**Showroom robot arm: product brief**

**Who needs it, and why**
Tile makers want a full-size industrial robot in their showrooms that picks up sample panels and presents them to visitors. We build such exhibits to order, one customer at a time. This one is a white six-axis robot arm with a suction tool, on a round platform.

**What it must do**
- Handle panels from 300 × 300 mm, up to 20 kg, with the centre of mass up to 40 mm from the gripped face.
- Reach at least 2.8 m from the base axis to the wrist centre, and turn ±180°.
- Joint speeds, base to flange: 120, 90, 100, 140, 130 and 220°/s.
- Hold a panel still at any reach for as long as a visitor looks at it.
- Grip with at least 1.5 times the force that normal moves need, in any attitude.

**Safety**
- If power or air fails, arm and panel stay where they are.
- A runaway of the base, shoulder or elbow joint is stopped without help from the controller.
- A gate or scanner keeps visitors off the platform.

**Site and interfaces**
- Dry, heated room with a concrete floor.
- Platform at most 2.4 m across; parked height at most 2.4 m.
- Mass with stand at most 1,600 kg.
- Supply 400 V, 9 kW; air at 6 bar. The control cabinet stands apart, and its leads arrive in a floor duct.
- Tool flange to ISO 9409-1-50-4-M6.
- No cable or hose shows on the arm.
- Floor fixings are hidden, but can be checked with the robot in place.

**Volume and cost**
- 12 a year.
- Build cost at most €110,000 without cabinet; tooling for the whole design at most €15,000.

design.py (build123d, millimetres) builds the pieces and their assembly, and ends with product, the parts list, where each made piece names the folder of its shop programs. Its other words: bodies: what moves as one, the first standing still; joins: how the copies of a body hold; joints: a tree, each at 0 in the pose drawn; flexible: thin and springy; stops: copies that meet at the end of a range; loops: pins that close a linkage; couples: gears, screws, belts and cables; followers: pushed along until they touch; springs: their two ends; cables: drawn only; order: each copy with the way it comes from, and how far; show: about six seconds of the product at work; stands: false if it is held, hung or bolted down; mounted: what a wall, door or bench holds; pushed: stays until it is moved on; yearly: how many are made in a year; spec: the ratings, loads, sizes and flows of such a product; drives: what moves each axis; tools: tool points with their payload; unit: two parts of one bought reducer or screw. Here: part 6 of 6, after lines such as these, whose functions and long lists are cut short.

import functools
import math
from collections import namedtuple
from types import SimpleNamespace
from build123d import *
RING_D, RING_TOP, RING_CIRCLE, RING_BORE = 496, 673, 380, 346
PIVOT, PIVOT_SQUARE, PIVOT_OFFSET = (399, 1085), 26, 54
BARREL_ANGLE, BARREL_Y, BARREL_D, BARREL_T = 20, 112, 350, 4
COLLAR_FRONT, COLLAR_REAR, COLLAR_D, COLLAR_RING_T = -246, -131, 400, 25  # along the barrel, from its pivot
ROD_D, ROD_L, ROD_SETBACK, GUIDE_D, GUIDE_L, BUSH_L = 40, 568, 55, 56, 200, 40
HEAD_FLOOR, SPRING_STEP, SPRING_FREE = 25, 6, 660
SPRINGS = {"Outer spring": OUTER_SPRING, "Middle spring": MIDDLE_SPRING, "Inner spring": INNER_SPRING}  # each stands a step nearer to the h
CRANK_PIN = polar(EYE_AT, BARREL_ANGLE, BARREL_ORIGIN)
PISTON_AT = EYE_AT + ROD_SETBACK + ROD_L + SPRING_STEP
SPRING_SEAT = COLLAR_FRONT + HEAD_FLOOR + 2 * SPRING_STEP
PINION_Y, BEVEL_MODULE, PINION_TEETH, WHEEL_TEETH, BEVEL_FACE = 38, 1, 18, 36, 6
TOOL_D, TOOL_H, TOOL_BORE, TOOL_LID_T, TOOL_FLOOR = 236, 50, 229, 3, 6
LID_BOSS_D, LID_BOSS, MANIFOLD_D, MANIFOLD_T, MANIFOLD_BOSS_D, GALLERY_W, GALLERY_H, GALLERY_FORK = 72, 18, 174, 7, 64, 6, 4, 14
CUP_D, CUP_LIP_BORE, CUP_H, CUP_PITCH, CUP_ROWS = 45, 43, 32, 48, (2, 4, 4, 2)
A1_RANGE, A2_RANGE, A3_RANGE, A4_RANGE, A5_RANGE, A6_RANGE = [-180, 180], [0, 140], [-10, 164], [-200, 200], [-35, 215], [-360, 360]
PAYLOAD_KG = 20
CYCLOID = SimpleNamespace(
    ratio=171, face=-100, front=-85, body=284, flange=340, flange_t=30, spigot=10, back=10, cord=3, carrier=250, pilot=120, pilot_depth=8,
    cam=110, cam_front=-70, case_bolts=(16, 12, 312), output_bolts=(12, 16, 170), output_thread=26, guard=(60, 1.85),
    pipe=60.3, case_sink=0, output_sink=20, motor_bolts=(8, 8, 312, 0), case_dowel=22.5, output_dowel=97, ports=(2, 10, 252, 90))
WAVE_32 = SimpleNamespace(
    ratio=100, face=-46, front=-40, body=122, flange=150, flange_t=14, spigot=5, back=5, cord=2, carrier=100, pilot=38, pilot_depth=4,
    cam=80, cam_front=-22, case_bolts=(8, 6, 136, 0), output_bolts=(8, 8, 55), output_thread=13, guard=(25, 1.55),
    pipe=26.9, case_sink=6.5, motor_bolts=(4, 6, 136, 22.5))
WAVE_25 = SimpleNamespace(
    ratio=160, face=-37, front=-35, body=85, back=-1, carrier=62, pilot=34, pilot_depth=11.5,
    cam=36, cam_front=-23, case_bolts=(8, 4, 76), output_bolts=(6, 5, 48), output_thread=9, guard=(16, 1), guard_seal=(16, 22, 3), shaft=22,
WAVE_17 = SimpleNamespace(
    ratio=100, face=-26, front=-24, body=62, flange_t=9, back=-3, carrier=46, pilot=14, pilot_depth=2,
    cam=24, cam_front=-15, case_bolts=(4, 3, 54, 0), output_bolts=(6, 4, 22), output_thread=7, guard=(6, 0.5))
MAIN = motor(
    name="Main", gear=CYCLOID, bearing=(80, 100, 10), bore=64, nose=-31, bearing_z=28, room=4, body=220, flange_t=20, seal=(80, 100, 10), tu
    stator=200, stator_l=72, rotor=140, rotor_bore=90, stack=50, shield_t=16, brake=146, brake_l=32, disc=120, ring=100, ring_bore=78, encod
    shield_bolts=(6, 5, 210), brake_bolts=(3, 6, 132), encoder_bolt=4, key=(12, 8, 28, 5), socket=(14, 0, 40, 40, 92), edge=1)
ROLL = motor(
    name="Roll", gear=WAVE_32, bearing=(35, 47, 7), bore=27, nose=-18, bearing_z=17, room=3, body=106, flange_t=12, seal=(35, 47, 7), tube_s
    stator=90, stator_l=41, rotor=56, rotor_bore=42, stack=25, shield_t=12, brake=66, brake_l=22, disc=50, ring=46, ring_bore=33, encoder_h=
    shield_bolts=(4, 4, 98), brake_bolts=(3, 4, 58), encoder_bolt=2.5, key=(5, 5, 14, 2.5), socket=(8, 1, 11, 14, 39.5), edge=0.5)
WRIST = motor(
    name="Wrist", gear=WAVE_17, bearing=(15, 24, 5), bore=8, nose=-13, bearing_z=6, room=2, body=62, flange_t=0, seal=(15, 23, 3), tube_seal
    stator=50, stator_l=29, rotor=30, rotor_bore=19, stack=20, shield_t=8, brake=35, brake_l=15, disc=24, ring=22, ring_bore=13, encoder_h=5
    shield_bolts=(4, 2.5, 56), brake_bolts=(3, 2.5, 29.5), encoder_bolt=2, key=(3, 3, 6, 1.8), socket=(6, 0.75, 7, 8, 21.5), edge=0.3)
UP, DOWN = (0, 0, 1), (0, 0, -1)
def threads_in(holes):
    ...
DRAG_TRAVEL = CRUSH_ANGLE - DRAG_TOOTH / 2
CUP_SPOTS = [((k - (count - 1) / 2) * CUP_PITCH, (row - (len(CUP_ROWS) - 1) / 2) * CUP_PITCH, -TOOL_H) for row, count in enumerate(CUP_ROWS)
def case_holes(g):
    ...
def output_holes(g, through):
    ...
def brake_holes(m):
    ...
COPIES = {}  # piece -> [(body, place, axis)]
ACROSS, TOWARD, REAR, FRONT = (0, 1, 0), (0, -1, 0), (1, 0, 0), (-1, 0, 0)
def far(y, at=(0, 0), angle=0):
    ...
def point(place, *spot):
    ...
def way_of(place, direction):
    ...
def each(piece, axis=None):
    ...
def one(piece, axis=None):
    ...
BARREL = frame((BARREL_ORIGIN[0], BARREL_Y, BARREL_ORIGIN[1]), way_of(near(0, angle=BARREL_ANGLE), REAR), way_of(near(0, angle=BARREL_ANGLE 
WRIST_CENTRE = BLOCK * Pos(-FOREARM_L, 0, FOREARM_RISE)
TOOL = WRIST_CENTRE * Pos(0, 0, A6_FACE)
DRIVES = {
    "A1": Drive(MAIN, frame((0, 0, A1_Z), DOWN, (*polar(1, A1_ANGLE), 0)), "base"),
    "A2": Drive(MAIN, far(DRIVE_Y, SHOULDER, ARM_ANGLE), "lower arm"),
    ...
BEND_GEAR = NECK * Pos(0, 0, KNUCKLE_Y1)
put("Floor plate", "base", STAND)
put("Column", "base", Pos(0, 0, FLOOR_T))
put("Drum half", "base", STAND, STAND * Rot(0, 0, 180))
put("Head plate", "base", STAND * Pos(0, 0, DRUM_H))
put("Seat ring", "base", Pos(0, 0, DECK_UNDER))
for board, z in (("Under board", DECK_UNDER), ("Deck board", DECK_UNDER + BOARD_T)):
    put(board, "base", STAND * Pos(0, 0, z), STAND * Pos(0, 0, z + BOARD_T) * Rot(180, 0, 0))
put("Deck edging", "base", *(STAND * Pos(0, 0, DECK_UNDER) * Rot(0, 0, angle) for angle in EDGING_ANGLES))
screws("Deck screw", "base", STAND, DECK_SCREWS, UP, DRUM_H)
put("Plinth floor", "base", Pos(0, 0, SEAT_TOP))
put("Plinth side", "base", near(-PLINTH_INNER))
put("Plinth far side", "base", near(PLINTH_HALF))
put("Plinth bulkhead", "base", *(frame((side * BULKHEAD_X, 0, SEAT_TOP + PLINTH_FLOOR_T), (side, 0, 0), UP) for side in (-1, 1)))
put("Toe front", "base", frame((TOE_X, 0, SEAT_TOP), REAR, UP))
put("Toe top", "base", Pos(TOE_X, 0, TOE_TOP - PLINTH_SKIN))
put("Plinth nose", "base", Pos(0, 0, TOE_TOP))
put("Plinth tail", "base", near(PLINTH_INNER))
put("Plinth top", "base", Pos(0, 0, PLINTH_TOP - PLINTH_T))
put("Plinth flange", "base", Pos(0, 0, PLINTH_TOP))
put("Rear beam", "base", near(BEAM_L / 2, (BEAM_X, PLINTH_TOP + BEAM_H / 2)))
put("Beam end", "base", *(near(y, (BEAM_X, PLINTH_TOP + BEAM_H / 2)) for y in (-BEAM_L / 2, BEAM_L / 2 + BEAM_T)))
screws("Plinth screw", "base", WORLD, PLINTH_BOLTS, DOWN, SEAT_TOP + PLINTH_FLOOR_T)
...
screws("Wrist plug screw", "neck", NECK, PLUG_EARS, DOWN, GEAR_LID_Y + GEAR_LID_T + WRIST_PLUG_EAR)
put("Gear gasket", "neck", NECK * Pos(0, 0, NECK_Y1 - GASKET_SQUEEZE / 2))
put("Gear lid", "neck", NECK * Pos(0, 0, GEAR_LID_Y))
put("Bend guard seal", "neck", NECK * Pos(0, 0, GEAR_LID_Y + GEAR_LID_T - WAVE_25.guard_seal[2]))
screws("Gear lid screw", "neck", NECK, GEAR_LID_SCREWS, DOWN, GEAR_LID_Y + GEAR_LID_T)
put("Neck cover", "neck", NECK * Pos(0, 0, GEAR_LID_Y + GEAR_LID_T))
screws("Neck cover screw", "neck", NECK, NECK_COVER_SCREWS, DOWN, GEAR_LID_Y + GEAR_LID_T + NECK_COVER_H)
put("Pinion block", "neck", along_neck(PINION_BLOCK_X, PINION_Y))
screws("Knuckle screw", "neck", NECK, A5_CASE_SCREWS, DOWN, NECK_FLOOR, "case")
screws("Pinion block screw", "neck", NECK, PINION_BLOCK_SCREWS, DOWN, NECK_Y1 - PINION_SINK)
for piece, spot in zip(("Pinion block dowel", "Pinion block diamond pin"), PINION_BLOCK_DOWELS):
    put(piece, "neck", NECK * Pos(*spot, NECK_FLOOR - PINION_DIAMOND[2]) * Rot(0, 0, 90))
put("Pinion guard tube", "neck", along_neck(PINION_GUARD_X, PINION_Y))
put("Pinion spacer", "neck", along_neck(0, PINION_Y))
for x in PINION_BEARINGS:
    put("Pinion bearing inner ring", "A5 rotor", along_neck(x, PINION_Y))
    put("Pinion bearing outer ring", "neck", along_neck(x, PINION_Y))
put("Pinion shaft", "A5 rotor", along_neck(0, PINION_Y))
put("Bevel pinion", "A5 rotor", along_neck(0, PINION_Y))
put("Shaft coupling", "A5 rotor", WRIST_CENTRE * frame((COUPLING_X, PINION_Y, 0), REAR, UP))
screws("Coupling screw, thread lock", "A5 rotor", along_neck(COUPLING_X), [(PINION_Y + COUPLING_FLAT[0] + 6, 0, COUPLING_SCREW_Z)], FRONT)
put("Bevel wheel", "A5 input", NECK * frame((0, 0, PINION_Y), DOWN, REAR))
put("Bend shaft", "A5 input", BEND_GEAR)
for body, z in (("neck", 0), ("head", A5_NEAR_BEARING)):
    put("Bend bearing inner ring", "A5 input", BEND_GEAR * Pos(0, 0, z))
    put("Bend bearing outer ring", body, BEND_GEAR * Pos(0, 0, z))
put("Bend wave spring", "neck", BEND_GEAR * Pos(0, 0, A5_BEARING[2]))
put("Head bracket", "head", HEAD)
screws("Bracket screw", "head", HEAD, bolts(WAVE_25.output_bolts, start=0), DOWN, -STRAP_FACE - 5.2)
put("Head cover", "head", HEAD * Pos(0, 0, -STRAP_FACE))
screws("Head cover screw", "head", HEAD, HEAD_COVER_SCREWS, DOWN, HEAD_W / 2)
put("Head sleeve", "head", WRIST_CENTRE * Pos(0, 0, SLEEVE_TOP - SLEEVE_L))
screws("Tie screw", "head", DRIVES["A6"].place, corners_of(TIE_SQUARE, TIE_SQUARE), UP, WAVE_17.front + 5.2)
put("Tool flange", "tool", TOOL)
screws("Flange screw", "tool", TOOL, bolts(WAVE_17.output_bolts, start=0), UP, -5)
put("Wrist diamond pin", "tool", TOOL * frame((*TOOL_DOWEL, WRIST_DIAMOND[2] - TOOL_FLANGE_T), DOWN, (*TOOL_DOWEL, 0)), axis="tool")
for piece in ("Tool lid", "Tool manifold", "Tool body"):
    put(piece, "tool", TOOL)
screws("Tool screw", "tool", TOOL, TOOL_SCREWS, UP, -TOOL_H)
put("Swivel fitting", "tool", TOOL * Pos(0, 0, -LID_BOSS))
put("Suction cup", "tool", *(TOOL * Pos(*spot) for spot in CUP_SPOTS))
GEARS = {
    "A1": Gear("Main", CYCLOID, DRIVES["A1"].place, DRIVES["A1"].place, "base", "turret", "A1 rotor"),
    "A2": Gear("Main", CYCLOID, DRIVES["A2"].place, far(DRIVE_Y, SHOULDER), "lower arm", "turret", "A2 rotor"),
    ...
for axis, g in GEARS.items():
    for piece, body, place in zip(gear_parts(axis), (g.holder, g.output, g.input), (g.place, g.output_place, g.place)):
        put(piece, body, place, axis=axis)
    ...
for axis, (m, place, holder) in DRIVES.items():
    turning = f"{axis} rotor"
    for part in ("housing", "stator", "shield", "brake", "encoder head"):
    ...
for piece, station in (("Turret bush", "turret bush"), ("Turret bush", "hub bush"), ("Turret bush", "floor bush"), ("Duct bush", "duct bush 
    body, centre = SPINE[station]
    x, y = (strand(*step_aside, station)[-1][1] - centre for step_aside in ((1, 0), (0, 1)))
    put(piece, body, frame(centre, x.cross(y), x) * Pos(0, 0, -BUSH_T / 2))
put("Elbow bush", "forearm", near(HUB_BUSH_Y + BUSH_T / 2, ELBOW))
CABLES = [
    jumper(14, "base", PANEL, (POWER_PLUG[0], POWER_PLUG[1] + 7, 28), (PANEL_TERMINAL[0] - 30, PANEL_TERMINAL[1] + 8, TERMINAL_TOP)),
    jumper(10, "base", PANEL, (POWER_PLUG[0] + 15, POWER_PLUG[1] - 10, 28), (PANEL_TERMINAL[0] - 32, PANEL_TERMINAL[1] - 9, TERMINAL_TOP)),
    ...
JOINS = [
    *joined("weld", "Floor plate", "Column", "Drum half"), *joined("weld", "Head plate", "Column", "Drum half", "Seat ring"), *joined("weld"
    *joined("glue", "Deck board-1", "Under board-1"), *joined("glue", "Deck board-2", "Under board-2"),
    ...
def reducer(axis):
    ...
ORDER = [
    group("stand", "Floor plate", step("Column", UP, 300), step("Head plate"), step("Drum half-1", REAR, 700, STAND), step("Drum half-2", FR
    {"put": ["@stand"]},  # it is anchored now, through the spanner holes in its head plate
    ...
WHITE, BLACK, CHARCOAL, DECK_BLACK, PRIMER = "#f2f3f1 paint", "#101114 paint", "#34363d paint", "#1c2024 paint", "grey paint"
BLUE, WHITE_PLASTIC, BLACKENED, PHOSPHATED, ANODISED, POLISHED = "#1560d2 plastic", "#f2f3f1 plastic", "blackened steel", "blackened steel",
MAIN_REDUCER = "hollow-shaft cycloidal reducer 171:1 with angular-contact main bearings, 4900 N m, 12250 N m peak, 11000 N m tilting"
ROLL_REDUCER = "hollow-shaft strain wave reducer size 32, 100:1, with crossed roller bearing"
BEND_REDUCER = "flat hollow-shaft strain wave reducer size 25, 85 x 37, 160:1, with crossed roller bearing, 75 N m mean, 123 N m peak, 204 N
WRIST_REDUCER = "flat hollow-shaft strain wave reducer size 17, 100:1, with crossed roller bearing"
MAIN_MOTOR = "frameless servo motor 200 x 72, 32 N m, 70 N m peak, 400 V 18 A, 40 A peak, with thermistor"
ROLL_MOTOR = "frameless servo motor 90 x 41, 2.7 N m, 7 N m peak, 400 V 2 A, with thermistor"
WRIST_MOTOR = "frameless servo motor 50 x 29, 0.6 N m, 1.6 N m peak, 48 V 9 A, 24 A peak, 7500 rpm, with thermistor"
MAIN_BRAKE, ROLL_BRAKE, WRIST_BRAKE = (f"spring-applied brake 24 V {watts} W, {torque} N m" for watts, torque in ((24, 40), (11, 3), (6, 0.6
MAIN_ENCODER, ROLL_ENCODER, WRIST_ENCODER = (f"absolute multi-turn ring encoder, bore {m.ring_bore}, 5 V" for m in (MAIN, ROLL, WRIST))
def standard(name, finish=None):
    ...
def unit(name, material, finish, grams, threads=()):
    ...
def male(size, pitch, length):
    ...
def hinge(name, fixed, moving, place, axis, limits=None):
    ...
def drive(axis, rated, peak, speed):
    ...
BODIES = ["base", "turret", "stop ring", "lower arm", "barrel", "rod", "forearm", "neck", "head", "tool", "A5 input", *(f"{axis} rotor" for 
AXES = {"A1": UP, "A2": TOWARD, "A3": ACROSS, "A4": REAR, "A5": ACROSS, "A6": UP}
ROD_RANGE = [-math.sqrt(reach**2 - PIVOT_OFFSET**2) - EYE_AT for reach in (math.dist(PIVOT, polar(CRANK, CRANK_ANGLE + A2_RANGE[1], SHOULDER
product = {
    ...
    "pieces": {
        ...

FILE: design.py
        "Suction cup": unit("bellows suction cup 45 mm with M10x1 stem, sealing ring and vacuum-saving valve", "silicone", "#5ac8dc rubber", 30, male(10, 1, TOOL_FLOOR)),
        "Main reducer case": unit(MAIN_REDUCER, "steel", BLACKENED, 16000, threads_in(case_holes(CYCLOID))),
        "Main reducer output": unit(MAIN_REDUCER, "steel", "steel", 32000, threads_in(output_holes(CYCLOID, False))),
        "Main reducer input": unit(MAIN_REDUCER, "steel", "steel", 3000),
        "Roll reducer case": unit(ROLL_REDUCER, "steel", BLACKENED, 1600, threads_in(case_holes(WAVE_32))),
        "Roll reducer output": unit(ROLL_REDUCER, "steel", "steel", 1300, threads_in(output_holes(WAVE_32, False))),
        "Roll reducer input": unit(ROLL_REDUCER, "steel", "steel", 250),
        "Bend reducer case": unit(BEND_REDUCER, "steel", WHITE, 620, threads_in(case_holes(WAVE_25))),  # bought bare, and painted with the wrist
        "Bend reducer output": unit(BEND_REDUCER, "steel", "steel", 480, threads_in(output_holes(WAVE_25, False))),
        "Bend reducer input": unit(BEND_REDUCER, "steel", "steel", 100),
        "Wrist reducer case": unit(WRIST_REDUCER, "steel", WHITE, 300),  # bought bare, and painted with the wrist
        "Wrist reducer output": unit(WRIST_REDUCER, "steel", "steel", 190, threads_in(output_holes(WAVE_17, False))),
        "Wrist reducer input": unit(WRIST_REDUCER, "steel", "steel", 30),
        "Elbow reducer output": unit(MAIN_REDUCER, "steel", "steel", 30000),
        "Main stator": unit(MAIN_MOTOR, "steel", "copper", 6800),
        "Main rotor": unit(MAIN_MOTOR, "steel", "nickel", 2900),
        "Main brake": unit(MAIN_BRAKE, "steel", "zinc steel", 2500, threads_in(brake_holes(MAIN))),
        "Main brake disc": unit(MAIN_BRAKE, "steel", "steel", 600),
        "Main encoder ring": unit(MAIN_ENCODER, "steel", "steel", 130),
        "Main encoder head": unit(MAIN_ENCODER, "aluminium", "green plastic", 90),
        "Main bearing inner ring": unit("ball bearing 61816-2RZ, 80 x 100 x 10", "steel", "steel", 65),
        "Main bearing outer ring": unit("ball bearing 61816-2RZ, 80 x 100 x 10", "steel", "steel", 85),
        "Main wave spring": unit("wave spring washer 99 x 91 x 0.8, six waves, 4.2 free, 400 N at 2.8", "spring steel", BLACKENED, 7.5) | {"flexible": True},
        "Main key": unit("parallel key DIN 6885 A 12x8x28", "steel", "steel", 20),
        "Main socket": unit("keyed rectangular hybrid motor socket with its plug, 690 V 41 A", "aluminium", "grey paint", 110),
        "Main shield screw": standard("ISO4762 M5x30"),
        "Main brake screw": standard("ISO4762 M6x45"),
        "Main encoder screw": standard("ISO4762 M4x20"),
        "Main case screw": standard("ISO4762 M12x50"),
        "Main shaft seal": unit("shaft seal DIN 3760 A 80 x 100 x 10", "rubber FKM", "black rubber", 45),
        "Main O-ring": standard("ORING 279x3"),
        "Main tube seal": unit("shaft seal DIN 3760 A 60 x 70 x 7", "rubber FKM", "black rubber", 12),
        "Main motor screw": standard("ISO4762 M8x35"),
        "Case dowel": unit("diamond locating pin 12 x 40, head 11.92, hardened and ground", "steel", "steel", 26),
        "Output dowel": unit("diamond locating pin 10 x 20, head 9.92, hardened and ground", "steel", "steel", 9),
        "Grease nipple": unit("grease nipple DIN 71412 A M10x1", "steel", "zinc steel", 7, male(10, 1, -5.5)),
        "Grease vent": unit("screw plug M10x1 with relief valve, 0.3 bar", "steel", "zinc steel", 9, male(10, 1, -7)),
        "Roll stator": unit(ROLL_MOTOR, "steel", "copper", 850),
        "Roll rotor": unit(ROLL_MOTOR, "steel", "nickel", 200),
        "Roll brake": unit(ROLL_BRAKE, "steel", "zinc steel", 330, threads_in(brake_holes(ROLL))),
        "Roll brake disc": unit(ROLL_BRAKE, "steel", "steel", 60),
        "Roll encoder ring": unit(ROLL_ENCODER, "steel", "steel", 25),
        "Roll encoder head": unit(ROLL_ENCODER, "aluminium", "green plastic", 12),
        "Roll bearing inner ring": unit("ball bearing 61807-2RS, 35 x 47 x 7", "steel", "steel", 12),
        "Roll bearing outer ring": unit("ball bearing 61807-2RS, 35 x 47 x 7", "steel", "steel", 17),
        "Roll wave spring": unit("wave spring washer 46 x 40 x 0.5, four waves, 3 free, 120 N at 2", "spring steel", BLACKENED, 1.6) | {"flexible": True},
        "Roll key": unit("parallel key DIN 6885 A 5x5x14", "steel", "steel", 2.5),
        "Roll socket": unit("lead-through M8x1 with a keyed hybrid motor plug on flying leads, 630 V 8 A", "brass", "nickel", 14, male(*ROLL.socket[:2], -ROLL.shield_t)),
        "Roll shield screw": standard("ISO4762 M4x20"),
        "Roll brake screw": standard("ISO4762 M4x30"),
        "Roll encoder screw": standard("ISO4762 M2.5x14"),
        "Roll case screw": standard("ISO4762 M6x20"),
        "Roll shaft seal": unit("shaft seal DIN 3760 A 35 x 47 x 7", "rubber FKM", "black rubber", 8),
        "Roll O-ring": standard("ORING 119x2"),
        "Roll tube seal": unit("sealing ring G 25 x 32 x 4", "rubber FKM", "black rubber", 2.3),
        "Roll motor screw": standard("ISO4762 M6x20"),
        "Wrist stator": unit(WRIST_MOTOR, "steel", "copper", 190),
        "Wrist rotor": unit(WRIST_MOTOR, "steel", "nickel", 60),
        "Wrist brake": unit(WRIST_BRAKE, "steel", "zinc steel", 65, threads_in(brake_holes(WRIST))),
        "Wrist brake disc": unit(WRIST_BRAKE, "steel", "steel", 12),
        "Wrist encoder ring": unit(WRIST_ENCODER, "steel", "steel", 5),
        "Wrist encoder head": unit(WRIST_ENCODER, "aluminium", "green plastic", 3),
        "Wrist bearing inner ring": standard("BEARING 6802"),
        "Wrist bearing outer ring": standard("BEARING 6802"),
        "Wrist wave spring": unit("wave spring washer for a bearing of 24 mm", "spring steel", BLACKENED, 0.15) | {"flexible": True},
        "Wrist key": unit("parallel key DIN 6885 A 3x3x6", "steel", "steel", 0.5),
        "Wrist socket": unit("lead-through M6x0.75 with a keyed hybrid motor plug on flying leads, 60 V 12 A", "brass", "nickel", 4, male(*WRIST.socket[:2], -WRIST.shield_t)),
        "Wrist shield screw": standard("ISO4762 M2.5x14"),
        "Wrist brake screw": standard("ISO4762 M2.5x20"),
        "Wrist encoder screw": standard("ISO4762 M2x10"),
        "Wrist case screw": standard("ISO4762 M3x25"),
        "Wrist shaft seal": unit("sealing ring G 15 x 23 x 3", "rubber FKM", "black rubber", 1.3),
        "Wrist tube seal": unit("sealing ring G 6 x 10 x 2", "rubber FKM", "black rubber", 0.2),
    },
    "bodies": {body: [name for piece, copies in COPIES.items() for name, copy in zip(each(piece), copies) if copy[0] == body] for body in BODIES},
    "joins": JOINS,
    "joints": [
        hinge("A1", "base", "turret", GEARS["A1"].place, AXES["A1"], A1_RANGE),
        hinge("A2", "turret", "lower arm", GEARS["A2"].place, AXES["A2"], A2_RANGE),
        hinge("A3", "lower arm", "forearm", GEARS["A3"].place, AXES["A3"], A3_RANGE),
        hinge("A4", "forearm", "neck", GEARS["A4"].place, AXES["A4"], A4_RANGE),
        hinge("A5", "neck", "head", WRIST_CENTRE, AXES["A5"], A5_RANGE),
        hinge("A6", "head", "tool", TOOL, AXES["A6"], A6_RANGE),
        *(hinge(f"{axis} rotor", d.holder, f"{axis} rotor", d.place, REAR if axis == "A5" else AXES[axis]) for axis, d in DRIVES.items()),
        hinge("A5 input", "neck", "A5 input", BEND_GEAR, ACROSS),
        hinge("stop ring", "base", "stop ring", Pos(0, 0, RING_TOP), UP, [-DRAG_TRAVEL, DRAG_TRAVEL]),
        hinge("balancer swing", "turret", "barrel", far(BARREL_Y, PIVOT), ACROSS),
        {"name": "balancer stroke", "type": "slide", "on": "barrel", "moves": "rod", "at": list(point(BARREL, 0, 0, COLLAR_FRONT + GUIDE_L / 2)), "axis": way_of(BARREL, UP),
         "range": [math.floor(ROD_RANGE[0]), math.ceil(ROD_RANGE[1])]}],
    "stops": [{"joint": "stop ring", "at": side * DRAG_TRAVEL, "between": ["Drag ring-1", tube]} for side, tube in zip((-1, 1), each("Crush tube"))],
    "followers": [{"joint": "stop ring", "between": ["Drag ring-1", "Turret striker-1"], "pushed": True}],
    "loops": [{"between": ["rod", "lower arm"], "at": list(far(BARREL_Y, CRANK_PIN).position), "axis": list(ACROSS)}],
    "couples": [
        *({"follows": g.input, "drive": axis, "ratio": g.sizes.ratio * (1 if axis == "A2" else -1), "between": [reducer(axis)[2], reducer(axis)[1]], "unit": True} for axis, g in GEARS.items()),
        {"follows": "A5 rotor", "drive": "A5 input", "ratio": WHEEL_TEETH / PINION_TEETH, "between": ["Bevel pinion-1", "Bevel wheel-1"]}],
    "springs": [{"copy": one(piece), "from": ["barrel", list(point(BARREL, 0, 0, SPRING_SEAT - k * SPRING_STEP))], "to": ["rod", list(point(BARREL, 0, 0, PISTON_AT - k * SPRING_STEP))]}
                for k, piece in enumerate(SPRINGS)],
    # Each rating lies within what its motor gives through the gearing, and within the reducer's own limit.
    # A5: the level head asks 56 N m with the load at the cups' lips, 66 with its centre 50 further out, and 117 at 7.5 m/s2. Its reducer bears 75 and 123;
    # through 320:1 at 0.65, the drive's 75 and 120 take 5.4 and 8.7 A, and its full speed 6900 rpm.
    # The balancer leaves A2 about 1500 N m at most of the 4000 that the outstretched arm and its load ask.
    "drives": [drive("A1", 4500, 9000, 120), drive("A2", 4500, 9000, 90), drive("A3", 4500, 9000, 100), drive("A4", 170, 400, 140), drive("A5", 75, 120, 130), drive("A6", 20, 37, 220)],
    # With a load, the controller keeps the tool under 7.5 m/s2, where 20 kg pull 346 N. At the switch's 80% vacuum the twelve cups pull 1410 N, and hold 705 on edge (friction 0.5):
    # margins of four and two, and of 1.6 in an emergency stop (436 N). They stand 95 N m of peeling, where a load with its centre 50 out gives 17.
    "tools": [{"on": "Tool body-1", "at": list(point(TOOL, 0, 0, -TOOL_H - CUP_H)), "payload_kg": PAYLOAD_KG}],

    # Rails, all fused in the cabinet, whose stop circuit (buttons, and the gate or scanner that keeps people out of the guarded area) cuts the drives and the brake rail on two channels:
    #   A1 to A3: three drives on a 560 V link, 18 A each (40 A peak) -> motor connector -> plinth terminal block -> a 12 mm hybrid cable (2.5 mm2) to each motor's socket -> three leads to the winding.
    #   A4: a drive on the same link, 2 A (5 A peak); A5, A6: two drives on 48 V, 6 A each (12 A peak, on two poles a phase) -> motor connector -> 11 mm wrist cable -> block terminal block ->
    #   a 7 mm hybrid cable each. The one of A6 ends at the wrist plug; from there a 5 mm power and a 4 mm signal cable, both for torsion, run to its motor.
    #   Earth: motor connector -> a screw of its own in the plinth and in the connector plate; a 4 mm2 wire -> a screw in the turret -> a screw in the lower arm;
    #   a core of each motor cable -> that motor's socket, and a screw of its own in the block and in the hatch.
    #   Brake rail, 24 V 5 A, and logic rail, 24 V 1 A, which stays on at a stop -> signal connector -> a lead to the plinth board, and the 10 mm bus cable to the block board.
    #   Each board fuses both rails, switches three brakes (1 A at most each) on both sides, clamps them at 40 V, reports their state, makes 5 V, 0.5 A for three encoders,
    #   and reads three thermistors. Each encoder has its own data pair.
    #   Brake, encoder and thermistor cores run from each board to its terminal block, on in the hybrid cables, and by two short leads each from the socket to brake, encoder head and winding.
    #   3.6 V from the cell pack -> 4 mm lead -> plinth board -> signal connector -> bus cable keeps the encoders' turn counts; the block board's cell socket stays empty,
    #   as does the plinth board's ejector socket. The ejector's valves and switch hang on the logic rail.
    #   Air, 6 bar -> coupling -> 8 mm hose -> ejector -> 6 mm vacuum hose through A4 -> wrist plug -> 4 mm hose through A5 and A6 -> swivel -> manifold -> twelve cups.
    #   Hose, gallery and cups hold 0.3 l, drawn down in about 2 s. A lifted lip shuts its own cup's valve to a 0.4 bleed, and the others keep their grip.
    #   The ejector reaches 85% vacuum; its switch is set to 80%, which it doesn't reach with two cups open.
    #   The check valve holds the load if the air fails; the blow-off valve lets go.
    # A1 twists the 1.06 m loop in the column by 170 degrees a metre. A5 winds up the loop under the neck's cover, whose radius goes from 37 to 19.
    # The other joints twist their cables along the bore. The slack at the two panels, and the plugs on the cables' ends, are left out
    "cables": CABLES,
    "order": ORDER,
    "show": [
        {"move": {"A2": 80, "A3": 40, "A5": 40}, "seconds": 1.3},
        {"move": {"A2": 108, "A3": 50, "A5": 58}, "seconds": 0.8},
        {"move": {"A2": 64, "A3": 64, "A5": 0}, "seconds": 1.0},
        {"move": {"A1": 80, "A4": 60, "A5": 70, "A6": 180}, "seconds": 1.5},
        {"move": {"A1": 0, "A2": 0, "A3": 0, "A4": 0, "A5": 0, "A6": 0}, "seconds": 1.7}],
    "stands": False,
    "mounted": ["Floor plate-1"],  # by eight M20 anchors, which belong to the floor
    "spec": {"grams": 1400000, "volts": 400, "watts": 9000,
             "flows": [{"of": "air", "bar": -0.85, "in": list(point(TOOL, x, y, z - CUP_H + 3)), "out": list(point(TOOL, 0, 0, 5 - LID_BOSS)), "bore": 2.5} for x, y, z in CUP_SPOTS]},
}
